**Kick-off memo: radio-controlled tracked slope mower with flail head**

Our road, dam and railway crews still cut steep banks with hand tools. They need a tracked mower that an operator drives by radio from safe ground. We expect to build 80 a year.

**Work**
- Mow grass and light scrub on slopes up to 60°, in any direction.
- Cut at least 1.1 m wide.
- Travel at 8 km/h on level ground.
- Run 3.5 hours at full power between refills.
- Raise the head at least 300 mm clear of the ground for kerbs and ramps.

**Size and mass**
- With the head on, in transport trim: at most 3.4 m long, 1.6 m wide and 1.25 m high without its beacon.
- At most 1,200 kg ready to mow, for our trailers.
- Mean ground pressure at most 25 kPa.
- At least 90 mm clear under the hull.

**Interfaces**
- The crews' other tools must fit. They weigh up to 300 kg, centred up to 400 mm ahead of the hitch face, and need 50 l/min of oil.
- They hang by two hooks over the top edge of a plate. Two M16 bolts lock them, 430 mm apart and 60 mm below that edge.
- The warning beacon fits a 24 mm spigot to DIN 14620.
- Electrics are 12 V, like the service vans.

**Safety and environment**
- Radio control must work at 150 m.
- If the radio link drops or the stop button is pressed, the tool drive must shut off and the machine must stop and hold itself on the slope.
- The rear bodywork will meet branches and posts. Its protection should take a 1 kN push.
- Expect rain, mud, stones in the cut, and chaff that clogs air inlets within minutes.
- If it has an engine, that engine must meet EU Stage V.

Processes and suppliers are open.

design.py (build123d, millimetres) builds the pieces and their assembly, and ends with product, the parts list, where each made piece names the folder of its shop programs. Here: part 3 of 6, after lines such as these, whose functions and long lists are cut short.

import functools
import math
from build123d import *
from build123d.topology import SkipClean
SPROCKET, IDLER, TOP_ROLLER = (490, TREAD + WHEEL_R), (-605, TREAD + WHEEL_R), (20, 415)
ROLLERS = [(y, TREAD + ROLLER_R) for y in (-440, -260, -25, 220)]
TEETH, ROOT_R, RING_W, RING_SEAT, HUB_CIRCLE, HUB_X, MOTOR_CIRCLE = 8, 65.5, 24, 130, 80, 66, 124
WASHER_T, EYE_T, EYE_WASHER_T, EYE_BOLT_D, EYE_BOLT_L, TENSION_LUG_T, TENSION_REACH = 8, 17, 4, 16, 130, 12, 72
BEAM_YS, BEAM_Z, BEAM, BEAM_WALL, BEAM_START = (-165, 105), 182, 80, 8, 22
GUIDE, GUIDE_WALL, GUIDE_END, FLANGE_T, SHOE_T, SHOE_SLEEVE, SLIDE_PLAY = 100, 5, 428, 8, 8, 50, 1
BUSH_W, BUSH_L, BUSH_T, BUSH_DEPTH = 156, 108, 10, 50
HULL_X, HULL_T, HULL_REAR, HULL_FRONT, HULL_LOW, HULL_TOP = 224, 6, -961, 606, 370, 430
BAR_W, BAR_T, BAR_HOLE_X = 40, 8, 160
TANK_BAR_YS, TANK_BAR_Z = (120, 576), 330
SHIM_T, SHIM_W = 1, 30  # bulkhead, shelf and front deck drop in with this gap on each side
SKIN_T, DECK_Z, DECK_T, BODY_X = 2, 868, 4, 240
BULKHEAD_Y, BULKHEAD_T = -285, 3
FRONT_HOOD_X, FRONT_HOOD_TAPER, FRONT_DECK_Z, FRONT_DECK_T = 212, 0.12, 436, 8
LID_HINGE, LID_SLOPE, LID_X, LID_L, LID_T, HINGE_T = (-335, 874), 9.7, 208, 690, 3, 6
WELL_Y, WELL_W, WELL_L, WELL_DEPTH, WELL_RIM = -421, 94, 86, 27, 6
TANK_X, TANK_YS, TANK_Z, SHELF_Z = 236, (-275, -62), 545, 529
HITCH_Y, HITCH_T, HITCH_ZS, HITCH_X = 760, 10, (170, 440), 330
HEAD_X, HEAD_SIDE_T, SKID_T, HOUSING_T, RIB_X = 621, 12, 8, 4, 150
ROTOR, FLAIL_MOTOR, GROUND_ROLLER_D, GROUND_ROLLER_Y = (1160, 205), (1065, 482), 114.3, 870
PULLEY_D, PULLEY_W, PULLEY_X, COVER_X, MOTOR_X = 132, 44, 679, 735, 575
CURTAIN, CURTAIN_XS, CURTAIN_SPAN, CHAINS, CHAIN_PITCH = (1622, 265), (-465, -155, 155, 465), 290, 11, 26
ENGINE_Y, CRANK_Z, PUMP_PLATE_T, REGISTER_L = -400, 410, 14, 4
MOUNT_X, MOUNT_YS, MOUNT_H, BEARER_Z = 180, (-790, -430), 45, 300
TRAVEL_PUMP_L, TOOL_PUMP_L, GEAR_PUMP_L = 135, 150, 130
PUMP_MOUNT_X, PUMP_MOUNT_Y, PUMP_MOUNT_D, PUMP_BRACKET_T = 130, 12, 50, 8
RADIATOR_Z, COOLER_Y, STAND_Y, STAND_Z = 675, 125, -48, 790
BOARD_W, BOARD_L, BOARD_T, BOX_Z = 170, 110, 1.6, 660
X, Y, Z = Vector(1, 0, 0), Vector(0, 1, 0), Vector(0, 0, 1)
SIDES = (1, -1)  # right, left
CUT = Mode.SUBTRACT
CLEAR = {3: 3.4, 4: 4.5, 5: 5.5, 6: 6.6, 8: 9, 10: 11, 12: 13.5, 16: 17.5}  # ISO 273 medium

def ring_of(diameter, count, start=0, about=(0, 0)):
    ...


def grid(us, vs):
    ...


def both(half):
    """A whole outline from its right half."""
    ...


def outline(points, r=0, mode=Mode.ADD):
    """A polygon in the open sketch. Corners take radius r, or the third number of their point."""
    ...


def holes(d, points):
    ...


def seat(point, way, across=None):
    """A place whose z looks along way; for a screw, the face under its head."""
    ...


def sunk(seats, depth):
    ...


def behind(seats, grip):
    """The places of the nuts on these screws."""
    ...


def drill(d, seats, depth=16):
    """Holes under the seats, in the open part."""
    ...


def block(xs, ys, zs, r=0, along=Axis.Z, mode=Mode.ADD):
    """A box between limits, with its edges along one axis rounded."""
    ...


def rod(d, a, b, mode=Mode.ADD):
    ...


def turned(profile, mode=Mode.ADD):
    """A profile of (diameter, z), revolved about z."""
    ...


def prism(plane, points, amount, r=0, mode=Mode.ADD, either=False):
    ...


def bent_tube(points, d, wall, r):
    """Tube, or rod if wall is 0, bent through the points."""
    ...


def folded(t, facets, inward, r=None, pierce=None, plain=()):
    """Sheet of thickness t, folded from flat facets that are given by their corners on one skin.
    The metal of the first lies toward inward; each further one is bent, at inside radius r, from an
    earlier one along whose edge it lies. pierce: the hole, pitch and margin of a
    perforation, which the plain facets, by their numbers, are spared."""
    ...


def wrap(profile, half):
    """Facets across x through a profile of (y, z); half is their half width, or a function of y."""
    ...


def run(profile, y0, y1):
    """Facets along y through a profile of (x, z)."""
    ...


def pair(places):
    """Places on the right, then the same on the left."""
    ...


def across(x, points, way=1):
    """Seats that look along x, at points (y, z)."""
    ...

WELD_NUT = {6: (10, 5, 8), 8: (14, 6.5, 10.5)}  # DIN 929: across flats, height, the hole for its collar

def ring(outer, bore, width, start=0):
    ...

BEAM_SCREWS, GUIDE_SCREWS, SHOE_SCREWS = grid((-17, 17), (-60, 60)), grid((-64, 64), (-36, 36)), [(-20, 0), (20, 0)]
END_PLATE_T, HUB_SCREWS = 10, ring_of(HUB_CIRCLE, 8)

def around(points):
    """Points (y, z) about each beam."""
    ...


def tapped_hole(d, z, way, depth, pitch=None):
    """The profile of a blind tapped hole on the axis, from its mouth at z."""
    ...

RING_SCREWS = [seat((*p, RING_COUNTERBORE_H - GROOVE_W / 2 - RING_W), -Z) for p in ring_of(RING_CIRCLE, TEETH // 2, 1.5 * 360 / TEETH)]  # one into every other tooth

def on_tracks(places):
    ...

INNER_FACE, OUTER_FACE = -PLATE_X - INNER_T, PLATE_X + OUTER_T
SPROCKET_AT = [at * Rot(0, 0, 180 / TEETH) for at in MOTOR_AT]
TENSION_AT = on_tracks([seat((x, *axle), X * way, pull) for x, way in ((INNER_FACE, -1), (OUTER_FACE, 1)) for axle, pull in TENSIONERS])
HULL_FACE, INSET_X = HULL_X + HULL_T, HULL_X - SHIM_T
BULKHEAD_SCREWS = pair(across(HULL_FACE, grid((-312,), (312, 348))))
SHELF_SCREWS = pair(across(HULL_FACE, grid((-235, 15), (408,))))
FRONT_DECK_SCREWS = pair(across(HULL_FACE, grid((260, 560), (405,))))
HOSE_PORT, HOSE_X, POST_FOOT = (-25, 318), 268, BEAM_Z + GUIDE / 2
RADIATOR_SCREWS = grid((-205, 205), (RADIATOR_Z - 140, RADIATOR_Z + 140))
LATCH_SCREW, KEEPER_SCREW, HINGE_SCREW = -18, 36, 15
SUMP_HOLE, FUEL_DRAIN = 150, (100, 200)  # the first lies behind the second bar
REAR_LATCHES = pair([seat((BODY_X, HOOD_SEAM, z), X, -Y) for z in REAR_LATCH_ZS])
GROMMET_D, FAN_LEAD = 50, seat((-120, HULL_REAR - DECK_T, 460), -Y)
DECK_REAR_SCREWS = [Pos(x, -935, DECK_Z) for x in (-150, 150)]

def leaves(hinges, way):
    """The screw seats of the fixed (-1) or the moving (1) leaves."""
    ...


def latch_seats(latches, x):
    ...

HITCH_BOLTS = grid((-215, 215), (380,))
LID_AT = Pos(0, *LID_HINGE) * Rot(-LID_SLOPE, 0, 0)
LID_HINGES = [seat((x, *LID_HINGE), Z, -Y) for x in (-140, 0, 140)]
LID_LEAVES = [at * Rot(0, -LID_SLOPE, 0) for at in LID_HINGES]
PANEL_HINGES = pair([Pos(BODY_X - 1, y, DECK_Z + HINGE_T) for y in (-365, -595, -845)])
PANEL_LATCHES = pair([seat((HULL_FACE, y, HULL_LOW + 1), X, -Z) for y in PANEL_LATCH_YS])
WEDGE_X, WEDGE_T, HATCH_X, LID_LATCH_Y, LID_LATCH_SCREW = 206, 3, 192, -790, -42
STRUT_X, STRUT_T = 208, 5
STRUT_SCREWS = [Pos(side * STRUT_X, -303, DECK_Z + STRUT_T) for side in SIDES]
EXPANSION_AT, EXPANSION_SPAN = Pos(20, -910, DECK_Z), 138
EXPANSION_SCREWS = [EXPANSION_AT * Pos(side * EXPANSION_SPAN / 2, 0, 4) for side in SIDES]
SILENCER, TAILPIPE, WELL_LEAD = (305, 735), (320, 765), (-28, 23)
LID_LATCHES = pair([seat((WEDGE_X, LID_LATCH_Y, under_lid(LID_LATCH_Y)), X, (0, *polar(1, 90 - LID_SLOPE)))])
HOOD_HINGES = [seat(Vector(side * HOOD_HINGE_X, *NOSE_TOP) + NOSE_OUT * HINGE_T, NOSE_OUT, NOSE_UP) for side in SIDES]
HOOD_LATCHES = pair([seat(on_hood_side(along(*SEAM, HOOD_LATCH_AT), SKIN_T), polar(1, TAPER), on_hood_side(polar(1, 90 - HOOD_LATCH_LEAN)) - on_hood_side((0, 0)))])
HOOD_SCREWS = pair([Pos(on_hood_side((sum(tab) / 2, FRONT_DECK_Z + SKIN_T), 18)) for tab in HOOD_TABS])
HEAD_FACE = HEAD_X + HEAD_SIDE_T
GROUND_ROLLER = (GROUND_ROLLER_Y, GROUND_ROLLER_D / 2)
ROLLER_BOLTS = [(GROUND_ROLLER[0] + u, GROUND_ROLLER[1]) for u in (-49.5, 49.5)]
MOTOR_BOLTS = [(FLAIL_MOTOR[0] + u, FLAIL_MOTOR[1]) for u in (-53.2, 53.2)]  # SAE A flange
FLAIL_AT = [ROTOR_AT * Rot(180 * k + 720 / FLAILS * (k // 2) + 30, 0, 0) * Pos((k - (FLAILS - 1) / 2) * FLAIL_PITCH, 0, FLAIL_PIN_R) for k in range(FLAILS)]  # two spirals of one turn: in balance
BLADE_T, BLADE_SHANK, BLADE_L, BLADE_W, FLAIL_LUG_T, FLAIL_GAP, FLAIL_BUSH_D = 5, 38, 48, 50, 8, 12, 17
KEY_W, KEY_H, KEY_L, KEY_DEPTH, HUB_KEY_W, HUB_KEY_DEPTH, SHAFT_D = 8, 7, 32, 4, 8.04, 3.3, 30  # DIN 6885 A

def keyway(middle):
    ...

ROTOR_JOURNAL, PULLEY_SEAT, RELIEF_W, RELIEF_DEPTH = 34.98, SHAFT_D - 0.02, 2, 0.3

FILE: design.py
def bearing_housing(rim, hub, height, flange, bolts, hole):
    turned([(rim + 8, 0), (hub, 0), (hub, height - 4), (hub - 8, height), (rim + 8, height), (rim + 8, height - 5), (rim + 0.1, height - 5), (rim + 0.1, height - 12), (rim + 7.1, height - 12), (rim + 7.1, 11), (rim + 0.1, 11), (rim + 0.1, 8), (rim + 8, 8)])
    drill(hole, [Pos(*p, flange) for p in bolts], flange)


def bearing_insert(bore, rim, height, length):
    """The inner ring with its balls, and the holes for its two grub screws."""
    with BuildPart() as part:
        turned([(bore, 1.5), (rim, 1.5), (rim, 11.05), (rim + 7, 11.05), (rim + 7, height - 12.05), (rim, height - 12.05), (rim, length), (bore, length)])
        drill(6, grub_seats(bore, length), 8)
    return part.part


def grub_seats(bore, length):
    return [Rot(0, 0, a) * seat((bore / 2 + 6, 0, length - 4.5), X) for a in (0, 120)]


def make_rotor_bearing_housing():
    with BuildPart() as part:
        with BuildSketch():
            RectangleRounded(117, 117, 12.5)
            holes(80, [(0, 0)])
        extrude(amount=16)
        bearing_housing(46.1, 90, 34, 16, grid((-46, 46), (-46, 46)), 14)
    return part.part


def make_rotor_bearing_insert():
    return bearing_insert(35, 46.1, 34, 44.4)


def make_roller_bearing_housing():
    with BuildPart() as part:
        with BuildSketch():
            outline([(-65, -12, 9), (0, -38, 34), (65, -12, 9), (65, 12, 9), (0, 38, 34), (-65, 12, 9)])
            holes(56, [(0, 0)])
        extrude(amount=13)
        bearing_housing(34, 64, 27, 13, grid((-49.5, 49.5), (0,)), 16)
    return part.part


def make_roller_bearing_insert():
    return bearing_insert(25, 34, 27, 35.8)


def make_key():
    with BuildPart() as part:
        with BuildSketch():
            SlotOverall(KEY_L, KEY_W)
        extrude(amount=KEY_H)
    return part.part


def belt_ribs(floor, top):
    """Two ISO 4183 SPB grooves of 34 degrees, 19 apart, as (radius, z) from floor to top radius."""
    flank = math.tan(math.radians(34 / 2))
    width = lambda r: 7 + (r - PULLEY_D / 2) * flank
    return [(r, PULLEY_W / 2 + middle + s * width(r)) for middle in (-9.5, 9.5) for r, s in ((top, -1), (floor, -1), (floor, 1), (top, 1))]


def make_pulley():
    rim = PULLEY_D / 2 + 3.5
    with BuildPart() as part:
        turned([(SHAFT_D, 0), (2 * rim, 0), *((2 * r, z) for r, z in belt_ribs(rim - 17.5, rim)), (2 * rim, PULLEY_W), (SHAFT_D, PULLEY_W)])
        block((0, SHAFT_D / 2 + HUB_KEY_DEPTH), (-HUB_KEY_W / 2, HUB_KEY_W / 2), (0, PULLEY_W), mode=CUT)
    return part.part


def make_pulley_washer():
    return ring(40, CLEAR[10], 3)


def make_banded_belt():
    """Round the origin and a second pulley along x."""
    rim, span = PULLEY_D / 2 + 3.6, math.dist(ROTOR, FLAIL_MOTOR)
    ribs = belt_ribs(rim - 12, rim)
    with BuildPart() as part:
        with BuildLine() as path:
            Line((0, -rim), (span, -rim))
            ThreePointArc((span, -rim), (span + rim, 0), (span, rim))
            Line((span, rim), (0, rim))
            ThreePointArc((0, rim), (-rim, 0), (0, -rim))
        with BuildSketch(Plane.YZ):
            outline([(-r, z) for r, z in (*ribs, (rim + 2.5, ribs[-1][1]), (rim + 2.5, ribs[0][1]))])
        sweep(path=path.wire())
    return part.part


def make_flail_motor():
    """Its flange at z = 0; the nose holds the bearings that take the belt's pull."""
    nose = PULLEY_X - MOTOR_X - 8
    with BuildPart() as part:
        prism(Plane.XY, [(-66, -12, 10), (0, -54, 46), (66, -12, 10), (66, 12, 10), (0, 54, 46), (-66, 12, 10)], -14)
        turned([(0, -100), (76, -100), (84, -92), (84, 0), (82.55, 0), (82.55, 8), (78, 8), (78, nose - 4), (70, nose), (0, nose)])
        block((-44, 44), (-46, 52), (-150, -92), 14)
        for x in (-24, 24):  # ports
            rod(32, (x, 0, -124), (x, 62, -124))
            rod(19, (x, 46, -124), (x, 62, -124), CUT)
        turned([(0, -70), (60.2, -70), (60.2, -20), (35.1, -20), (35.1, nose), (0, nose)], CUT)
        drill(CLEAR[10], [Pos(y - FLAIL_MOTOR[0], 0, 0) for y, z in MOTOR_BOLTS], 14)
    return part.part


def make_flail_motor_shaft():
    seat_z, tip = PULLEY_X - MOTOR_X, PULLEY_X + PULLEY_W - 0.5 - MOTOR_X
    with BuildPart() as part:
        turned([(0, -69.9), (60, -69.9), (60, -20.1), (35, -20.1), (35, seat_z), (PULLEY_SEAT, seat_z), (PULLEY_SEAT, tip), *tapped_hole(10, tip, -1, 20)])
        keyway(seat_z + PULLEY_W / 2)
    return part.part


CURTAIN_ROD_PATH, CURTAIN_ROD_BEND, CURTAIN_THREAD = both([(CURTAIN_SPAN / 2, -44, 0), (CURTAIN_SPAN / 2, 0, 0)]), 12, 29


def make_curtain_rod():
    with BuildPart() as part:
        bent_tube(CURTAIN_ROD_PATH, 8, 0, CURTAIN_ROD_BEND)
    return part.part


def make_curtain_chain():
    """Five links of DIN 763 chain, 6 x 42; the top one lies on the rod at the origin."""
    with BuildPart() as link:
        with BuildSketch(Plane.YZ):
            with Locations((0, -16.9)):
                SlotOverall(54, 24, rotation=90)
                SlotOverall(42, 12, rotation=90, mode=CUT)
        extrude(amount=2.7, both=True)
    with BuildPart() as part:
        add([Pos(0, 0, -41.6 * k) * Rot(0, 0, 90 * k) * link.part for k in range(5)])
    return part.part


# ---------------------------------------------------------------- engine and pumps
ENGINE_AT = Pos(0, ENGINE_Y, CRANK_Z)
CRANK_AT = seat((0, ENGINE_Y, CRANK_Z), Y, X)
MOUNTS = grid((MOUNT_X, -MOUNT_X), MOUNT_YS)
FOOT_T, HOUSING_D, HOUSING_BORE, HOUSING_CIRCLE, COUPLING_CIRCLE, COUPLING_PILOT = 10, 296, 252, 274, 200, 70
PILOT_D, PUMP_BOLT_X, PUMP_FLANGE_T = 101.6, 73, 14  # SAE B flange
PORT_ROWS = (0.45, 0.68)  # shares of a pump's length
PUMP_STARTS = [PUMP_PLATE_T + sum((TRAVEL_PUMP_L, TRAVEL_PUMP_L, TOOL_PUMP_L)[:k]) for k in range(4)]
PUMP_AT = [CRANK_AT * Pos(0, 0, z) for z in PUMP_STARTS]
ACTUATOR_AT = [Pos(0, ENGINE_Y + z + TRAVEL_PUMP_L / 2, CRANK_Z + 62) for z in PUMP_STARTS[:2]]
EXHAUST, COOLANT = (200, -660, SILENCER[1]), [(85, RADIATOR_Z + 142), (-100, RADIATOR_Z - 142)]
EXHAUST_SCREWS = [seat((EXHAUST[0] + 8, EXHAUST[1] + y, EXHAUST[2]), X) for y in (-36, 36)]


def make_diesel_engine():
    """The flywheel housing's face at y = 0, the crank along y."""
    port = Vector(EXHAUST) - ENGINE_AT.position
    with BuildPart() as part:
        block((-118, 118), (-440, -66), (-90, 90), 25, Axis.Y)  # crankcase
        block((-88, 88), (-430, -80), (80, 240), 14)  # cylinders
        block((-105, 105), (-410, -95), (-165, -85), 22)  # sump
        block((-102, 102), (-435, -75), (240, 325), 12)  # head
        block((-62, 62), (-415, -95), (320, 392), 22, Axis.Y)  # rocker cover
        rod(46, (0, -160, 390), (0, -160, 414))
        rod(HOUSING_D, (0, -68, 0), (0, 0, 0))
        rod(HOUSING_BORE, (0, -56, 0), (0, 0, 0), CUT)
        rod(84, (135, -250, 70), (135, -66, 70))  # starter and its solenoid
        rod(46, (140, -190, 125), (140, -66, 125))
        rod(112, (135, -455, 165), (135, -335, 165))  # alternator
        block((60, 135), (-430, -360), (150, 180))
        block((-160, -80), (-330, -170), (70, 200), 12)  # injection pump, with the stop solenoid and the speed actuator
        rod(40, (-125, -400, 160), (-125, -325, 160))
        rod(76, (-195, -250, 10), (-110, -250, 10))  # oil filter
        block((-150, -98), (-400, -110), (262, 312), 20, Axis.Y)  # inlet manifold
        rod(48, (-108, -115, 287), (-108, -72, 287))
        block((98, 160), (-400, -120), (258, 312), 22, Axis.Y)  # exhaust manifold
        rod(52, (130, port.Y, port.Z - 25), (port.X - 14, port.Y, port.Z - 8))
        block((port.X - 22, port.X), (port.Y - 48, port.Y + 48), (port.Z - 32, port.Z + 32), 12, Axis.X)
        for k in range(3):  # injectors
            rod(20, (-80, -165 - 90 * k, 320), (-84, -165 - 90 * k, 372))
        block((74, 86), (-350, -150), (320, 335), 3)  # rail of the glow plugs
        prism(Plane.XZ.offset(462), [(-50, -62), (68, -62), (205, 175), (-58, 290)], 12, 48)  # fan belt over its three pulleys
        for x, z, d in ((0, 0, 124), (0, 215, 100), (135, 165, 70)):
            rod(d, (x, -480, z), (x, -430, z))
        rod(44, (85, -385, 320), (85, -385, 425))  # thermostat housing, coolant outlet and inlet
        block((-116, -80), (-428, -385), (85, 140))
        for x, z in COOLANT:
            rod(28, (x, -445, z - CRANK_Z), (x, -385, z - CRANK_Z))
        for x, y in MOUNTS:
            low = BEARER_Z + MOUNT_H - CRANK_Z
            block((x * 0.64, x * 1.14), (y - ENGINE_Y - 25, y - ENGINE_Y + 25), (low, low + FOOT_T), 10)
            drill(CLEAR[10], [Pos(x, y - ENGINE_Y, low + FOOT_T)], FOOT_T)
        rod(50.1, (0, -100, 0), (0, -50, 0), CUT)
        rod(80.2, (0, -130, 0), (0, -100, 0), CUT)
        drill(10, [seat((x, 0, z), Y) for x, z in PLATE_BOLTS], 22)
        drill(8, [ENGINE_AT.inverse() * at for at in sunk(EXHAUST_SCREWS, 8)], 18)
    return part.part


def make_flywheel():
    with BuildPart() as part:
        turned([(0, -129.9), (80, -129.9), (80, -100.1), (50, -100.1), (50, -52), (244, -52), (244, -22), (COUPLING_PILOT, -22), (COUPLING_PILOT, -38), (0, -38)])
        drill(8, [Pos(*p, -22) for p in ring_of(COUPLING_CIRCLE, 6)], 16)
    return part.part


def spline(start, length, play=0, mode=Mode.ADD):
    prism(Plane.XY.offset(start), ring_of(22 + play, 13), length, mode=mode)


def make_flywheel_coupling():
    with BuildPart() as part:
        turned([(0, -35), (COUPLING_PILOT - 2, -35), (COUPLING_PILOT - 0.04, -34), (COUPLING_PILOT - 0.04, -22), (220, -22), (220, -12), (90, -12), (60, -2), (0, -2)])
        spline(-36, 36, 0.06, CUT)
        drill(CLEAR[8], [Pos(*p, -12) for p in ring_of(COUPLING_CIRCLE, 6)], 10)
    return part.part


REGISTER_D, PILOT_BORE = HOUSING_BORE - 0.06, PILOT_D + 0.04
PLATE_BOLTS, PUMP_BOLTS = ring_of(HOUSING_CIRCLE, 8, 22.5), grid((-PUMP_BOLT_X, PUMP_BOLT_X), (0,))


def make_pump_plate():
    """Its register centres it in the flywheel housing, and its bore takes the pump's SAE J744 B pilot."""
    with BuildPart() as part:
        turned([(PILOT_BORE, -REGISTER_L), (REGISTER_D, -REGISTER_L), (REGISTER_D, 0), (HOUSING_D, 0), (HOUSING_D, PUMP_PLATE_T), (PILOT_BORE + 2, PUMP_PLATE_T), (PILOT_BORE, PUMP_PLATE_T - 1)])
        drill(12, [Pos(*p, PUMP_PLATE_T) for p in PUMP_BOLTS], PUMP_PLATE_T + REGISTER_L)
        drill(CLEAR[10], [Pos(*p, PUMP_PLATE_T) for p in PLATE_BOLTS], PUMP_PLATE_T)
    return part.part


PUMP_BEARER_Z, PUMP_MOUNTS = POST_FOOT + BAR_T, grid((PUMP_MOUNT_X, -PUMP_MOUNT_X), (PUMP_MOUNT_Y,))
BRACKET_SCREWS = [PUMP_AT[-1] * Pos(*p, PUMP_FLANGE_T + PUMP_BRACKET_T) for p in PUMP_BOLTS]
DIVIDER_AT, BRAKE_VALVE_AT, VALVE_SPAN = Pos(0, 26, PUMP_BEARER_Z), Pos(-190, 26, PUMP_BEARER_Z), 56
DIVIDER_PORTS = [seat((0, 20, 27), Y), *(seat((side * 35, 0, 27), X * side) for side in SIDES)]  # inlet, right and left cylinder
BRAKE_PORTS = [seat((12, 20, 27), Y), seat((0, -20, 27), -Y), seat((-12, 20, 27), Y)]  # charge pressure, brakes, tank
HOSE_WINDOWS = grid((84, -84), (34,))


def make_pump_bearer():
    """Lies on the front guide tube, and carries the tail of the pumps, the brake valve and the flow divider."""
    with BuildPart() as part:
        with BuildSketch():
            outline(both([(HULL_X, PUMP_MOUNT_Y - PUMP_MOUNT_D / 2 - 1), (HULL_X, BEAM_YS[1])]))
            holes(CLEAR[10], PUMP_MOUNTS)
            holes(36, HOSE_WINDOWS)
            holes(6, [(at.position.X, at.position.Y) for at in lug_seats([DIVIDER_AT, BRAKE_VALVE_AT], VALVE_SPAN)])
        extrude(amount=-BAR_T)
    return part.part


def make_pump_bracket():
    """Under the screws of the last pump's flange; its two feet stand on rubber mounts."""
    y, low, back = BRACKET_SCREWS[0].position.Y, PUMP_BEARER_Z + MOUNT_H, PUMP_MOUNT_Y - PUMP_MOUNT_D / 2
    inner, outer = PUMP_MOUNT_X - PUMP_MOUNT_D / 2, PUMP_MOUNT_X + PUMP_MOUNT_D / 2
    web = [(x, y, z) for x, z in both([(outer, low), (outer, low + 36), (PUMP_BOLT_X + 20, CRANK_Z - 30), (PUMP_BOLT_X + 20, CRANK_Z + 20)])]
    with BuildPart() as part:
        folded(PUMP_BRACKET_T, [web, *([(s * inner, y, low), (s * outer, y, low), (s * outer, back, low), (s * inner, back, low)] for s in SIDES)], -Y, 12)
        prism(Plane.XZ.offset(-y), both([(58, CRANK_Z - 52), (58, CRANK_Z + 52)]), 10, 18, CUT, True)
        prism(Plane.XZ.offset(-y), both([(inner - 15, low - 25), (inner - 15, low + 25)]), 10, 18, CUT, True)  # over the flow divider
        drill(CLEAR[12], BRACKET_SCREWS, PUMP_BRACKET_T)
        drill(CLEAR[10], [Pos(*p, low + PUMP_BRACKET_T) for p in PUMP_MOUNTS], PUMP_BRACKET_T)
    return part.part


def line_valve(w, ports):
    block((-w / 2, w / 2), (-20, 20), (0, 44), 3)
    block((-12, 12), (-VALVE_SPAN / 2 - 8, VALVE_SPAN / 2 + 8), (0, 4), 6)
    drill(CLEAR[6], lug_seats([Location()], VALVE_SPAN), 4)
    drill(13, ports, 12)


def make_flow_divider():
    with BuildPart() as part:
        line_valve(70, DIVIDER_PORTS)
    return part.part


def make_brake_valve():
    with BuildPart() as part:
        line_valve(50, BRAKE_PORTS)
        rod(36, (0, 0, 44), (0, 0, 96))  # coil and its socket
        block((-9, 9), (-9, 9), (96, 110), 3)
    return part.part


def pump(length, half, through):
    """Its flange at z = 0; -y is up. A through drive carries the next pump."""
    flange = [(-90, -14, 12), (0, -66, 56), (90, -14, 12), (90, 14, 12), (0, 66, 56), (-90, 14, 12)]
    with BuildPart() as part:
        prism(Plane.XY, flange, PUMP_FLANGE_T)
        rod(PILOT_D, (0, 0, -8), (0, 0, 0))
        block((-56, 56), (-half, half), (PUMP_FLANGE_T, length - 20 * through), 18)
        for x, z in grid((-1, 1), PORT_ROWS)[not through:]:  # the gear pump's two sections share one inlet
            rod(28, (0, 30, z * length), (x * 64, 30, z * length))
            rod(20, (x * 50, 30, z * length), (x * 64, 30, z * length), CUT)
        turned([(0, -8), (25.1, -8), (25.1, 30), (70.2, 30), (70.2, 70), (0, 70)], CUT)
        drill(CLEAR[12], [Pos(*p, PUMP_FLANGE_T) for p in PUMP_BOLTS], PUMP_FLANGE_T)
        if through:
            prism(Plane.XY.offset(length), flange, -20)
            turned([(0, 70), (36, 70), (36, length - 9), (PILOT_D + 0.1, length - 9), (PILOT_D + 0.1, length), (0, length)], CUT)
            drill(12, [Pos(*p, length) for p in PUMP_BOLTS], 20)
        if length == TRAVEL_PUMP_L:
            drill(6, [seat((0, -half, length / 2 + z), -Y) for z in (-38, 38)], 12)
            for d, low, high in ((20.1, 0, 8), (30.2, 8, 20)):  # room of the spindle that sets the swashplate's servo
                rod(d, (0, low - half, length / 2), (0, high - half, length / 2), CUT)
            drill(13, [seat((0, half, length / 2), Y)], 12)  # the wheel motor's drain
    return part.part


def pump_shaft(length, through):
    with BuildPart() as part:
        spline(-45, 40)
        turned([(0, -8), (25, -8), (25, 30.1), (70, 30.1), (70, 69.9), *([(34, 69.9), (34, length - 10), (0, length - 10)] if through else [(0, 69.9)])])
        if through:
            spline(length - 47, 40, 0.06, CUT)
    return part.part


def make_travel_pump():
    return pump(TRAVEL_PUMP_L, 62, True)


def make_tool_pump():
    return pump(TOOL_PUMP_L, 66, True)


def make_gear_pump():
    return pump(GEAR_PUMP_L, 50, False)


def make_travel_pump_shaft():
    return pump_shaft(TRAVEL_PUMP_L, True)


def make_tool_pump_shaft():
    return pump_shaft(TOOL_PUMP_L, True)


def make_gear_pump_shaft():
    return pump_shaft(GEAR_PUMP_L, False)


def lugged_box(w, l, h, span):
    """A sealed case on z = 0 with a lug at each end along y, and a socket on its top."""
    with BuildPart() as part:
        block((-w / 2, w / 2), (-l / 2, l / 2), (0, h - 8), 6)
        block((-12, 12), (-span / 2 - 8, span / 2 + 8), (0, 4), 6)
        block((-w / 2 + 3, w / 2 - 3), (-l / 2 + 3, l / 2 - 3), (h - 8, h - 4), 5)
        rod(16, (w / 4, 0, h - 6), (w / 4, 0, h))
        drill(CLEAR[6], [Pos(0, s * span / 2, 4) for s in SIDES], 4)
    return part.part


def lug_seats(places, span):
    return [at * Pos(0, s * span / 2, 4) for at in places for s in SIDES]


def make_swashplate_spindle():
    with BuildPart() as part:
        turned([(0, -19.9), (30, -19.9), (30, -8.1), (20, -8.1), (20, -0.5), (0, -0.5)])
        block((-5, 5), (-5, 5), (-0.5, 12))
    return part.part


def make_pump_actuator():
    with BuildPart() as part:
        add(lugged_box(76, 56, 36, 76))
        turned([(0, 0), (22.1, 0), (22.1, 6), (40.2, 6), (40.2, 20), (0, 20)], CUT)
    return part.part


def make_actuator_output():
    with BuildPart() as part:
        turned([(0, 0.5), (22, 0.5), (22, 6.1), (40, 6.1), (40, 19.9), (0, 19.9)])
        block((-5.02, 5.02), (-5.02, 5.02), (0, 13), mode=CUT)
    return part.part


def rubber_mount(d):
    with BuildPart() as part:
        turned([(10, 0), (d, 0), (d, 3), (d - 4, 8), (d - 4, MOUNT_H - 8), (d, MOUNT_H - 3), (d, MOUNT_H), (10, MOUNT_H), (10, MOUNT_H - 13), (0, MOUNT_H - 13), (0, 13), (10, 13)])
    return part.part


def make_silencer():
    (x, z), (px, y, _) = SILENCER, EXHAUST
    with BuildPart() as part:
        rod(120, (x, -860, z), (x, -470, z))
        fillet(part.edges().filter_by(GeomType.CIRCLE), 10)
        rod(44, (px, y, z), (x, y, z))
        block((px, px + 8), (y - 48, y + 48), (z - 32, z + 32), 12, Axis.X)
        rod(42, (TAILPIPE[0], -910, TAILPIPE[1]), (TAILPIPE[0], -850, TAILPIPE[1]))
        rod(38, (TAILPIPE[0], -910, TAILPIPE[1]), (TAILPIPE[0], -800, TAILPIPE[1]), CUT)
        rod(38, (px, y, z), (x, y, z), CUT)
        rod(112, (x, -850, z), (x, -480, z), CUT)
        drill(CLEAR[8], EXHAUST_SCREWS, 8)
    return part.part


def make_air_cleaner():
    """Its saddle on z = 0, its drum along x."""
    with BuildPart() as part:
        rod(112, (-140, 0, 72), (110, 0, 72))
        rod(120, (80, 0, 72), (150, 0, 72))
        rod(48, (-170, 0, 72), (-130, 0, 72))
        rod(48, (-108, 0, 72), (-108, 0, 140))
        block((-86, 86), (-30, 30), (0, 30), 8)
        drill(8, [seat((x, 0, 0), -Z) for x in (-70, 70)], 16)
    return part.part


def filter_unit(d, length, span):
    """A spin-on filter; its head seats on z = 0 and its can hangs toward -y."""
    with BuildPart() as part:
        block((-d / 2, d / 2), (-18, 18), (0, d + 4), 8, Axis.Y)
        rod(d, (0, -18, d / 2 + 4), (0, -length, d / 2 + 4))
        drill(8, [seat((s * span / 2, 0, 0), -Z) for s in SIDES], 16)
        drill(14, [seat((s * d / 2, 0, d / 2 + 4), X * s) for s in SIDES], 12)
    return part.part


def make_fuel_filter():
    return filter_unit(64, 80, 40)


def make_oil_filter():
    return filter_unit(90, 68, 44)


# ---------------------------------------------------------------- coolers and fans
RADIATOR_AT = seat((0, HULL_REAR - DECK_T, RADIATOR_Z), -Y, X)
RADIATOR_T, STAND_T, STAND_X, STAND_FOOT, STAND_LIP = 55, 3, 145, 46, 28
STAND_RIB_W, STAND_RIB_LAP, STAND_RIB_KNEE = 20, 65, 45
FAN_DS, FAN_EARS, COOLER_PORT = (330, 250), (138, 112), (161, 125)
FAN_AT = [RADIATOR_AT * Pos(0, 0, RADIATOR_T), seat((0, COOLER_Y, STAND_Z - STAND_T), -Z)]
FAN_SCREWS = [[at * Pos(*p, 5) for p in grid((-ear, ear), (-ear, ear))] for at, ear in zip(FAN_AT, FAN_EARS)]


def cooler_core(w, h, t, ear, face):
    """A finned core between two header tanks, with four tapped bosses for its fan on the face at this z."""
    block((-w / 2, w / 2), (-h / 2, h / 2), (0, t), 5, Axis.X)
    with Locations(*((x, 0, t / 2) for x in range(-int(ear) + 16, int(ear) - 15, 16))):
        Box(6, h - 76, t, mode=CUT)
    drill(6, [seat((*p, face), Z if face else -Z) for p in grid((-ear, ear), (-ear, ear))], 14)


def make_radiator():
    with BuildPart() as part:
        cooler_core(380, 350, RADIATOR_T, FAN_EARS[0], RADIATOR_T)
        for s in SIDES:
            block((s * 185, s * 220), (-160, 160), (0, 4))
        for x, z in COOLANT:
            rod(28, (x, z - RADIATOR_Z, 0), (x, z - RADIATOR_Z, -34))
        drill(CLEAR[8], [Pos(x, z - RADIATOR_Z, 4) for x, z in RADIATOR_SCREWS], 4)
    return part.part


def make_expansion_tank():
    """The highest point of the coolant's circuit; it is filled under the lid."""
    with BuildPart() as part:
        block((-60, 60), (-32, 32), (0, 66), 12)
        block((-EXPANSION_SPAN / 2 - 8, EXPANSION_SPAN / 2 + 8), (-12, 12), (0, 4), 6)
        rod(36, (0, 6, 66), (0, 6, 80))
        rod(9, (0, 30, 12), (0, 44, 12))
        drill(CLEAR[6], [EXPANSION_AT.inverse() * at for at in EXPANSION_SCREWS], 4)
    return part.part


def make_oil_cooler():
    with BuildPart() as part:
        cooler_core(270, 290, 50, FAN_EARS[1], 0)
        for s in SIDES:  # elbows
            rod(24, (s * 130, COOLER_PORT[1], 25), (s * COOLER_PORT[0], COOLER_PORT[1], 25))
            rod(26, (s * COOLER_PORT[0], COOLER_PORT[1], 0), (s * COOLER_PORT[0], COOLER_PORT[1], 40))
    return part.part

def fan_frame(d, ear):
    with BuildPart() as part:
        with BuildSketch():
            RectangleRounded(2 * ear + 22, 2 * ear + 22, 10)
            Circle(d / 2 + 6)
            holes(CLEAR[6], grid((-ear, ear), (-ear, ear)))
        extrude(amount=5)
        rod(d + 8, (0, 0, 0), (0, 0, 48))
        rod(d, (0, 0, 0), (0, 0, 48), CUT)
        with BuildSketch(Plane.XY.offset(42)):
            for a in (0, 60, 120):
                Rectangle(d + 4, 8, rotation=a)
        extrude(amount=6)
        for guard in range(118, d - 10, 24):  # finger guard
            add(ring(guard + 5, guard, 4, 44))
        rod(96, (0, 0, 38), (0, 0, 68))
        turned([(0, 38), (10.1, 38), (10.1, 46), (50.2, 46), (50.2, 62), (0, 62)], CUT)
    return part.part


def fan_rotor(d):
    with BuildPart() as part:
        turned([(0, 8), (96, 8), (96, 36), (10, 36), (10, 46.1), (50, 46.1), (50, 61.9), (0, 61.9)])
        with Locations(*(Rot(0, 0, 360 * k / 7) * Pos(d / 4 + 15, 0, 22) * Rot(28, 0, 0) for k in range(7))):
            Box(d / 2 - 44, 52, 2.5)
    return part.part


def make_radiator_fan():
    return fan_frame(FAN_DS[0], FAN_EARS[0])


def make_radiator_fan_rotor():
    return fan_rotor(FAN_DS[0])


def make_cooler_fan():
    return fan_frame(FAN_DS[1], FAN_EARS[1])


def make_cooler_fan_rotor():
    return fan_rotor(FAN_DS[1])


STAND_SCREWS = [Pos(x, STAND_Y + 28, SHELF_Z + STAND_T) for x in (-122, 122)]
BOX_AT = seat((0, STAND_Y + STAND_T, BOX_Z), Y, -X)
BOX_W, BOX_L, BOX_H, BOX_BOSS = 200, 150, 46, 12
BOX_SCREWS = [BOX_AT * Pos(s * (BOX_W / 2 + 10), 0, 4) for s in SIDES]


def make_cooler_stand():
    end = COOLER_Y + 155
    foot, upright, top = wrap([(STAND_Y + STAND_FOOT, SHELF_Z), (STAND_Y, SHELF_Z), (STAND_Y, STAND_Z), (end, STAND_Z)], STAND_X)
    lips = [[(x, STAND_Y + 12, STAND_Z), (x, end, STAND_Z), (x, end, STAND_Z - STAND_LIP), (x, STAND_Y + 12, STAND_Z - STAND_LIP)] for x in (STAND_X, -STAND_X)]
    with BuildPart() as part:
        folded(STAND_T, [top, *lips, upright, foot], -Z)
        drill(FAN_DS[1] - 10, [Pos(0, COOLER_Y, STAND_Z)], 4)
        drill(CLEAR[6], FAN_SCREWS[1], 10)
        drill(CLEAR[8], STAND_SCREWS, 4)
        drill(WELD_NUT[6][2], BOX_SCREWS, 8)
    return part.part


def make_stand_rib():
    """Welded to the stand's foot and upright and along the inside of a lip; its waist lets the controller's cables pass."""
    back, toe, floor, top, lip = STAND_Y + STAND_T, STAND_Y + STAND_FOOT, SHELF_Z + STAND_T, STAND_Z - 2 * STAND_T, STAND_Z - STAND_LIP
    waist, tip, relief = back + STAND_RIB_W, back + STAND_RIB_LAP, 2 * STAND_T
    with BuildPart() as part:
        with BuildSketch(Plane.YZ):
            outline([(back, floor + relief), (back + relief, floor), (toe, floor), (toe, floor + relief), (waist, floor + relief + STAND_RIB_KNEE, 30),
                     (waist, lip - STAND_RIB_KNEE, 30), (tip, lip), (tip, top), (back, top)])
        extrude(amount=STAND_T / 2, both=True)
    return part.part


# ---------------------------------------------------------------- tanks, shelf and front deck
TANK_TOP = both([(70, 825), (115, 885), (190, 885), (TANK_X, 838)][::-1])
TANK_Y = sum(TANK_YS) / 2
TANK_FEET = grid((-190, 190), (TANK_YS[0] + 30, TANK_YS[1] - 30))
SUCTION, OIL_DRAIN, RETURN, LEAK, PORT_L, PORT_THREAD = (140, TANK_Y), (-90, TANK_Y), (-180, 650), (-180, 740), 30, 36
DRAIN_D, DRAIN_L, POT, POT_D, POT_H, POT_INLET, POT_INLET_Z = 28, 12, (0, 320), 88.9, 170, 3, 8
SHELF_T, FOOT_D, PORT_D, NECK_D = 4, 36, 52, 48
RECEIVER_AT, FUSE_BOX_AT, FUSE_BOX_H, CASE_SPAN, SHELF_LEADS = Pos(-182, -2, SHELF_Z), Pos(182, -2, SHELF_Z), 56, 88, [Pos(x, 29, SHELF_Z) for x in (110, -110)]
FUEL_TANK, FUEL_TANK_X, FUEL_NECK, NECK_TOP = [(162, TANK_BAR_Z), (162, 132), (438, 132), (550, 244), (550, TANK_BAR_Z)], 180, (-125, 272), 420
VALVE_AT, VALVE_L, VALVE_W, VALVE_H = Pos(20, 268, FRONT_DECK_Z), 210, 60, 90
VALVE_XS, VALVE_FEET, VALVE_ZS = (-76, -38, 0, 38, 76), grid((-57, 57), (18,)), {"pressure": 18, "work": 41, "tank": 64}
BATTERY_AT, BATTERY, STRAP_W, STRAP_T = Pos(0, 425, FRONT_DECK_Z), (242, 175, 190), 40, 3
STRAP_SCREWS = [BATTERY_AT * Pos(0, s * (BATTERY[1] / 2 + 21), STRAP_T) for s in SIDES]
COUPLERS = [Pos(184, y, FRONT_DECK_Z) for y in (465, 530, 400)]  # return, pressure, drain
COUPLING_NECK = Pos(0, 0, 26) * Rot(0, 20, 0)  # leans away from the nose, so that a hand goes round the sleeve
ISOLATOR_AT, KEY_SWITCH_AT = (seat((-180, y, FRONT_DECK_Z - FRONT_DECK_T), Z, Y) for y in (400, 482))
SWITCH_SCREWS = [at * Pos(x, 0, FRONT_DECK_T) for at in (ISOLATOR_AT, KEY_SWITCH_AT) for x in (-28, 28)]
POSTS_AT = [BATTERY_AT * Pos(side * 96, 28 - BATTERY[1] / 2, BATTERY[2] - 22) for side in SIDES]  # minus, plus


def make_oil_tank_tub():
    with BuildPart() as part:
        folded(SKIN_T, run(both([(TANK_X, 836.5), (TANK_X, TANK_Z)]), TANK_YS[0] + SKIN_T, TANK_YS[1] - SKIN_T), -X)
        drill(32, [seat((*SUCTION, TANK_Z), -Z)], 4)
        drill(15, [seat((*OIL_DRAIN, TANK_Z), -Z)], 4)
    return part.part


def make_oil_tank_top():
    with BuildPart() as part:
        folded(SKIN_T, run(TANK_TOP, TANK_YS[0] + SKIN_T, TANK_YS[1] - SKIN_T), -Z)
        drill(PORT_THREAD + 2, [Pos(0, TANK_Y, TANK_TOP[3][1])], 4)
    return part.part


def oil_tank_end(ports):
    with BuildPart() as part:
        with BuildSketch(Plane.XZ):
            outline([*TANK_TOP, (-TANK_X, TANK_Z), (TANK_X, TANK_Z)], 2 * SKIN_T)
            for port in ports:
                holes(32, [port])
        extrude(amount=SKIN_T / 2, both=True)
    return part.part


def make_oil_tank_front():
    return oil_tank_end([RETURN, LEAK])


def make_oil_tank_back():
    return oil_tank_end([])


def make_oil_tank_baffle():
    with BuildPart() as part:
        with BuildSketch(Plane.YZ):
            outline(grid((-100,), (0, 190)) + grid((100,), (190, 0)), 3)
            holes(40, grid((-55, 55), (35,)))
        extrude(amount=SKIN_T / 2, both=True)
    return part.part


def make_tank_foot():
    with BuildPart() as part:
        turned([(8, 0), (FOOT_D - 2, 0), (FOOT_D, 1), (FOOT_D, TANK_Z - SHELF_Z), (8, TANK_Z - SHELF_Z)])
    return part.part


def make_tank_port():
    """M36 x 2 through, for a cap or a hose fitting."""
    with BuildPart() as part:
        turned([(PORT_THREAD, 0), (PORT_D, 0), (PORT_D, PORT_L - 1), (PORT_D - 2, PORT_L), (PORT_THREAD, PORT_L)])
    return part.part


def make_drain_boss():
    """M14 x 1.5 through."""
    return ring(DRAIN_D, 14, DRAIN_L)


def filler_cap(dipstick):
    with BuildPart() as part:
        turned([(0, -dipstick), (6, -dipstick), (6, -14), (PORT_THREAD, -14), (PORT_THREAD, 0), (68, 0), (68, 24), (60, 28), (0, 28)])
        drill(8, [Pos(*p, 28) for p in ring_of(73, 14)], 28)
    return part.part


def make_hose_adaptor():
    with BuildPart() as part:
        prism(Plane.XY, ring_of(47, 6), 10)
        rod(PORT_THREAD, (0, 0, -14), (0, 0, 0))
        rod(28, (0, 0, -14), (0, 0, 10), CUT)
    return part.part


def make_tank_shelf():
    foot = 390
    with BuildPart() as part:
        folded(SHELF_T, run(both([(INSET_X, foot), (INSET_X, SHELF_Z)]), TANK_YS[0], 64), -X)
        drill(WELD_NUT[8][2], SHELF_SCREWS, 12)
        drill(CLEAR[8], STAND_SCREWS + [Pos(*p, SHELF_Z) for p in TANK_FEET], 12)
        drill(66, [Pos(*SUCTION, SHELF_Z)], 6)
        drill(40, [Pos(*OIL_DRAIN, SHELF_Z)], 6)
        drill(GROMMET_D, SHELF_LEADS, 6)
        drill(WELD_NUT[6][2], lug_seats([RECEIVER_AT, FUSE_BOX_AT], CASE_SPAN), 10)
    return part.part


def make_fuel_tank_tub():
    with BuildPart() as part:
        folded(SKIN_T, wrap(FUEL_TANK, FUEL_TANK_X), Y)
        drill(15, [seat((*FUEL_DRAIN, FUEL_TANK[1][1]), -Z)], 4)
    return part.part


def make_fuel_tank_end():
    with BuildPart() as part:
        with BuildSketch(Plane.YZ):
            outline([FUEL_TANK[0], *((*p, 2 * SKIN_T) for p in FUEL_TANK[1:-1]), FUEL_TANK[-1]])
        extrude(amount=SKIN_T / 2, both=True)
    return part.part


def make_fuel_pot():
    """Stands in the middle of the tank's floor round the suction line. It keeps a litre, into which the engine's return runs, when a slope draws the fuel away from its inlet."""
    with BuildPart() as part:
        add(ring(POT_D, POT_D - 2 * SKIN_T, POT_H))
        drill(POT_INLET, [seat((0, POT_D / 2, POT_INLET_Z), Y)], 6)
    return part.part


FUEL_LINES = [(POT[0] + x, POT[1]) for x in (-15, 15)]


def make_fuel_tank_top():
    with BuildPart() as part:
        with BuildSketch():
            outline(both([(FUEL_TANK_X + 8, TANK_BAR_YS[0] - 18), (FUEL_TANK_X + 8, TANK_BAR_YS[1] + 18)]), 6)
            holes(CLEAR[8], grid((-BAR_HOLE_X, BAR_HOLE_X), TANK_BAR_YS))
            holes(NECK_D - 2 * SKIN_T, [FUEL_NECK])
            holes(15, FUEL_LINES)  # suction and return, which both reach down into the pot
        extrude(amount=3)
    return part.part


def make_fuel_neck():
    return ring(NECK_D, NECK_D - 2 * SKIN_T, NECK_TOP - TANK_BAR_Z - 3)


def make_front_deck():
    foot = 385
    with BuildPart() as part:
        folded(FRONT_DECK_T, run(both([(INSET_X, foot), (INSET_X, FRONT_DECK_Z)]), 228, HULL_FRONT - HULL_T - 3), -X, 12)
        drill(8, FRONT_DECK_SCREWS + HOOD_SCREWS + STRAP_SCREWS, 16)
        drill(CLEAR[8], [VALVE_AT * Pos(*p) for p in VALVE_FEET], 10)
        drill(58, [Pos(*FUEL_NECK, FRONT_DECK_Z)], 10)
        drill(20.5, COUPLERS, 10)
        drill(CLEAR[6], SWITCH_SCREWS, 10)
        drill(25, sunk([ISOLATOR_AT, KEY_SWITCH_AT], -FRONT_DECK_T), 10)
    return part.part


def blind_hole(at, d, depth, thread, thread_depth):
    """Drilled d to its depth and tapped at the mouth, under the seat."""
    with BuildPart() as hole:
        turned([(0, 1), (thread, 1), (thread, -thread_depth), (d, -thread_depth), (d, -depth), (0, -depth - 0.3 * d)])
    add(at * hole.part, mode=CUT)


# Three-port cavity, M20 x 1.5. Each step is (diameter, depth), and a 60 degree cone leads a seal into it past the wider bore's cross hole.
CAVITIES, CAVITY_THREAD, CAVITY_STEPS, CAVITY_DEPTH, REAM_STOCK = [Pos(x, 0, VALVE_H) for x in VALVE_XS], 14, [(18.5, 34), (17, 55), (15.5, 68)], 80, 0.3
GALLERIES = [seat((s * VALVE_L / 2, 0, VALVE_ZS[way]), X * s) for s in SIDES for way in ("pressure", "tank")]
WORK_PORTS, WORK_BORE = [seat((x, -VALVE_W / 2, VALVE_ZS["work"]), -Y) for x in VALVE_XS[:4]], 8
# (seat, drill, depth, thread, thread depth): pressure and tank galleries from both ends, work ports, fixing holes
VALVE_HOLES = [*((at, 12.5, VALVE_L / 2 + 2, 14, 15) for at in GALLERIES), *((at, 12.5, 16.5, 14, 14) for at in WORK_PORTS), *((seat((*p, 0), -Z), 6.8, 21, 8, 16) for p in VALVE_FEET)]


def make_valve_block():
    (mouth, first), (last, reamed) = CAVITY_STEPS[0], CAVITY_STEPS[-1]
    steps = [point for (wide, start), (d, end) in zip(CAVITY_STEPS, CAVITY_STEPS[1:]) for point in ((d, -start - (wide - d) / 2 / math.tan(math.radians(30))), (d, -end))]
    with BuildPart() as cavity:
        turned([(0, 1), (20, 1), (20, -CAVITY_THREAD), (mouth, -CAVITY_THREAD), (mouth, -first), *steps, (last - REAM_STOCK, -reamed), (last - REAM_STOCK, -CAVITY_DEPTH), (0, -CAVITY_DEPTH - 0.3 * (last - REAM_STOCK))])
    with BuildPart() as part:
        block((-VALVE_L / 2, VALVE_L / 2), (-VALVE_W / 2, VALVE_W / 2), (0, VALVE_H))
        for hole in VALVE_HOLES:
            blind_hole(*hole)
        drill(WORK_BORE, WORK_PORTS, VALVE_W / 2)
        add([at * cavity.part for at in CAVITIES], mode=CUT)
    return part.part


def cartridge():
    """A land with its seals lies in each of the two lower steps; the oil of each level passes round the waist."""
    waist = 13
    lands = [point for (_, start), (d, _) in zip(CAVITY_STEPS, CAVITY_STEPS[1:]) for point in ((waist, -start - 3), (d - 0.04, -start - 3), (d - 0.04, -start - 9), (waist, -start - 9))]
    with BuildPart() as part:
        turned([(0, 72), (18, 72), (18, 62), (36, 62), (36, 10), (27, 10), (27, 0), (20, 0), (20, -12), (waist, -12), *lands, (waist, -70), (0, -70)])
        block((-9, 9), (-32, 0), (38, 58), 3)
    return part.part


def screw_plug():
    with BuildPart() as part:
        turned([(0, -12), (14, -12), (14, 0), (19, 0), (19, 3), (0, 3)])
        prism(Plane.XY.offset(3), ring_of(7, 6), -5, mode=CUT)
    return part.part


COUPLING_L = 104


def make_screw_coupling():
    bend = COUPLING_NECK.position
    with BuildPart() as nozzle:
        turned([(0, 0), (24, 0), (24, 40), (36, 40), (36, 80), (28, 84), (28, COUPLING_L), (0, COUPLING_L)])
    with BuildPart() as part:
        prism(Plane.XY, ring_of(35, 6, 30), 14)
        rod(20, (0, 0, -20), bend)
        with Locations(bend):
            Sphere(14)
        add(COUPLING_NECK * nozzle.part)
        rod(12, (0, 0, -20), bend + Z * 3, CUT)
        rod(11, bend, (COUPLING_NECK * Pos(0, 0, COUPLING_L)).position, CUT)
    return part.part


def make_coupling_nut():
    with BuildPart() as part:
        prism(Plane.XY, ring_of(34.6, 6, 30), 10)
        rod(20, (0, 0, 0), (0, 0, 10), CUT)
    return part.part


# ---------------------------------------------------------------- electrics
BOARD_HOLES, BOX_POSTS = grid((-BOARD_W / 2 + 6, 0, BOARD_W / 2 - 6), (-BOARD_L / 2 + 6, BOARD_L / 2 - 6)), grid((-92, 92), (-67, 67))
GLANDS, GLAND_BORE = grid((-1, 1), (-35, 35)), 12
PLUG_XS, PLUG_Y = {"supply": -66, "stop": 44, "valves": -49, "engine": 34}, 43  # pin 1 of the four plugs, of 10, 4, 9 and 8 poles; each has a gland to itself


def make_battery():
    w, l, h = BATTERY
    with BuildPart() as part:
        block((-w / 2, w / 2), (-l / 2, l / 2), (0, h), 5, Axis.X)
        for s in SIDES:
            block((s * 70, s * w), (-l, -l / 2 + 55), (h - 22, h), mode=CUT)
            rod(17, (s * 96, -l / 2 + 28, h - 22), (s * 96, -l / 2 + 28, h - 3))
    return part.part


def post_clamp(fuses):
    """Round a battery post; each cable's lug lies on top, over its fuse if it has one."""
    with BuildPart() as part:
        rod(29, (0, 0, 2), (0, 0, 18))
        block((-11, 11), (-40, 0), (4, 14), 3)
        if fuses:
            block((-8 * fuses, 8 * fuses), (-42, -20), (4, 30), 3)
        block((-15, 15), (12, 24), (5, 15), 2, Axis.X)
        rod(17, (0, 0, 0), (0, 0, 40), CUT)
        block((-1, 1), (0, 30), (0, 20), mode=CUT)
    return part.part


def make_stop_strip():
    """Two keep the battery in place, two stop the side panels, and two guide the front hood onto the nose."""
    with BuildPart() as part:
        with BuildSketch(Plane.YZ):
            outline([(-70, 0), (70, 0), (70, 25, 8), (-70, 25, 8)])
        extrude(amount=SHELF_T / 2, both=True)
    return part.part


PAD_T, PAD_GAP = 6, 4  # the strap squeezes the pad by a third
STRAP = both([(BATTERY[1] / 2 + 33, 0), (BATTERY[1] / 2 + 0.5, 0), (BATTERY[1] / 2 + 0.5, BATTERY[2] + PAD_GAP)])[::-1]


def make_battery_strap():
    with BuildPart() as part:
        folded(STRAP_T, wrap(STRAP, STRAP_W / 2), Z)
        drill(CLEAR[8], [BATTERY_AT.inverse() * at for at in STRAP_SCREWS], 4)
    return part.part


def make_battery_pad():
    with BuildPart() as part:
        block((-STRAP_W / 2, STRAP_W / 2), (-80, 80), (0, PAD_T))
    return part.part


def make_control_box():
    with BuildPart() as part:
        block((-BOX_W / 2, BOX_W / 2), (-BOX_L / 2, BOX_L / 2), (0, BOX_H), 6)
        block((-BOX_W / 2 - 18, BOX_W / 2 + 18), (-14, 14), (0, 4), 6)
        block((-BOX_W / 2 + 3, BOX_W / 2 - 3), (-BOX_L / 2 + 3, BOX_L / 2 - 3), (4, BOX_H), 4, mode=CUT)
        for p in BOX_POSTS:
            rod(13, (*p, 0), (*p, BOX_H))
        for p in BOARD_HOLES:
            rod(8, (*p, 0), (*p, BOX_BOSS))
        for s, y in GLANDS:
            rod(28, (s * (BOX_W / 2 - 1), y, 30), (s * (BOX_W / 2 + 16), y, 30))
            rod(GLAND_BORE, (s * (BOX_W / 2 - 4), y, 30), (s * (BOX_W / 2 + 16), y, 30), CUT)
        drill(4, [Pos(*p, BOX_H) for p in BOX_POSTS], 12)
        drill(3, [Pos(*p, BOX_BOSS) for p in BOARD_HOLES], 8)
        drill(CLEAR[6], [BOX_AT.inverse() * at for at in BOX_SCREWS], 4)
    return part.part


def make_control_box_lid():
    with BuildPart() as part:
        block((-BOX_W / 2, BOX_W / 2), (-BOX_L / 2, BOX_L / 2), (0, 4), 6)
        drill(CLEAR[4], [Pos(*p, 4) for p in BOX_POSTS], 4)
    return part.part


def make_controller_board():
    with BuildPart() as part:
        with BuildSketch():
            Rectangle(BOARD_W, BOARD_L)
            holes(3.2, BOARD_HOLES)
        extrude(amount=BOARD_T)
    return part.part


def make_radio_receiver():
    return lugged_box(58, 70, 50, CASE_SPAN)


def make_fuse_box():
    """A sealed socket of fifteen ways covers its top."""
    with BuildPart() as part:
        add(lugged_box(58, 70, FUSE_BOX_H, CASE_SPAN))
        block((-24, 24), (-31, 31), (FUSE_BOX_H - 6, FUSE_BOX_H), 4)
    return part.part


def panel_switch(grip):
    """Its body lies behind z = 0, its grip stands through the deck."""
    with BuildPart() as part:
        block((-37, 37), (-22, 22), (-14, 0), 10)
        rod(44, (0, 0, -44), (0, 0, -14))
        rod(24, (0, 0, 0), (0, 0, 16))
        block((-grip, grip), (-3, 3), (16, 34), 2)
        drill(6, [Pos(x, 0, 0) for x in (-28, 28)], 12)
    return part.part


def make_battery_isolator():
    return panel_switch(11.5)


def make_key_switch():
    return panel_switch(9)


def make_stop_button():
    """For a 22.3 panel hole."""
    with BuildPart() as part:
        turned([(0, -13), (22, -13), (22, 0), (29.5, 0), (29.5, 11), (22, 11), (22, 20), (40, 20), (40, 35), (34, 39), (0, 39)])
        drill(3, [Pos(*p, 39) for p in ring_of(41, 20)], 19)
    return part.part


def make_stop_contacts():
    with BuildPart() as part:
        turned([(22, -SKIN_T), (29, -SKIN_T), (29, -20), (0, -20), (0, -14), (22, -14)])
        block((-10, 10), (-19, 19), (-47, -20))
    return part.part


# ---------------------------------------------------------------- screws and nuts: name, standard, seats
AXLE_SCREWS = {way: on_tracks(across(x, ROLLERS, way)) for x, way in ((INNER_FACE, -1), (OUTER_FACE, 1))}
TENSION_NUTS = [at * seat((TENSION_REACH + x, 0, WASHER_T + EYE_T / 2), X * way, Y) for at in TENSION_AT for x, way in ((0, -1), (TENSION_LUG_T, 1))]
ROTOR_BEARINGS = pair([seat((HEAD_FACE, *ROTOR), X, Y)])
ROLLER_BEARINGS = pair([seat((HEAD_FACE + HEAD_SIDE_T, *GROUND_ROLLER), X, Y)])
FLAIL_BOLTS = [at * seat((FLAIL_GAP / 2 + FLAIL_LUG_T, 0, 0), X) for at in FLAIL_AT]
BUSH_SEATS, SHOE_SEATS = pair(across(GUIDE_END + BUSH_T, around(GUIDE_SCREWS))), pair(across(BEAM_START - SHOE_T, around(SHOE_SCREWS), -1))
HITCH_SEATS = [seat((x, HITCH_Y, z), -Y) for x, z in HITCH_BOLTS]
RADIATOR_SEATS = [seat((x, HULL_REAR - DECK_T - 4, z), -Y) for x, z in RADIATOR_SCREWS]
MOTOR_SEATS = across(MOTOR_X - 14, MOTOR_BOLTS, -1)
PANEL_SCREWS = [at for side in (0, 1) for at in leaves(PANEL_HINGES[3 * side:][:3], 1) + latch_seats(PANEL_LATCHES[3 * side:][:3], LATCH_SCREW)]
REAR_HOOD_SCREWS = latch_seats(REAR_LATCHES, KEEPER_SCREW)
EYE_SEATS = [at * Pos(0, 0, WASHER_T + EYE_T) for at in TENSION_AT]
ROLLER_BEARING_SEATS = pair(across(HEAD_FACE + HEAD_SIDE_T + 13, ROLLER_BOLTS))
CASE_SCREWS = lug_seats([RECEIVER_AT, FUSE_BOX_AT], CASE_SPAN)
WELD_NUTS = {  # by thread, then by the piece that they are welded to
    8: {"Rear bulkhead": behind(DECK_REAR_SCREWS, 2 * DECK_T), "Tank shelf": behind(SHELF_SCREWS, HULL_T + SHIM_T + SHELF_T),
        "Front bulkhead": behind(STRUT_SCREWS, STRUT_T + DECK_T + BULKHEAD_T) + behind(BULKHEAD_SCREWS, HULL_T + SHIM_T + BULKHEAD_T)},
    6: {"Rear bulkhead": behind(latch_seats(REAR_LATCHES, LATCH_SCREW), 5 + DECK_T), "Tank shelf": behind(CASE_SCREWS, 4 + SHELF_T),
        "Cooler stand": behind(BOX_SCREWS, 4 + STAND_T), "Deck": behind(leaves(LID_HINGES + PANEL_HINGES, -1), HINGE_T + DECK_T) + behind(EXPANSION_SCREWS, 4 + DECK_T),
        "Wedge wall": behind(latch_seats(LID_LATCHES, LID_LATCH_SCREW), 5 + WEDGE_T), "Lid": behind(leaves(LID_LEAVES, 1), HINGE_T + LID_T)},
}
FRONT_HOOD_SCREWS = [*leaves(HOOD_HINGES, 1), *latch_seats(HOOD_LATCHES, KEEPER_SCREW), *leaves(HOOD_HINGES, -1), *latch_seats(HOOD_LATCHES, LATCH_SCREW)]  # four in the hood, four in the nose
WELL_AT = LID_AT * Pos(0, WELL_Y, -HINGE_T - WELL_DEPTH)
FASTENERS = {
    "Inner roller screw, thread lock": ("ISO4017 M12x25", AXLE_SCREWS[-1]),
    "Outer roller screw, thread lock": ("ISO4017 M12x25", AXLE_SCREWS[1]),
    "Tension axle screw": ("ISO4017 M8x20", sunk(EYE_SEATS, -EYE_WASHER_T)),
    "Tension nut": ("ISO4032 M16", TENSION_NUTS[::2]),
    "Tension lock nut": ("ISO4032 M16", TENSION_NUTS[1::2]),
    "Wheel motor screw, thread lock": ("ISO4762 M10x20", on_tracks(across(INNER_FACE, ring_of(MOTOR_CIRCLE, 4, 45, SPROCKET), -1))),
    "Sprocket screw, thread lock": ("ISO4762 M10x30", [at * Pos(*p, HUB_X) for at in SPROCKET_AT for p in HUB_SCREWS]),
    "Sprocket ring screw, thread lock": ("ISO4762 M6x25", [at * screw for at in SPROCKET_AT for screw in RING_SCREWS]),
    "Outer plate screw, thread lock": ("ISO4017 M10x20", on_tracks(across(OUTER_FACE, around(BEAM_SCREWS)))),
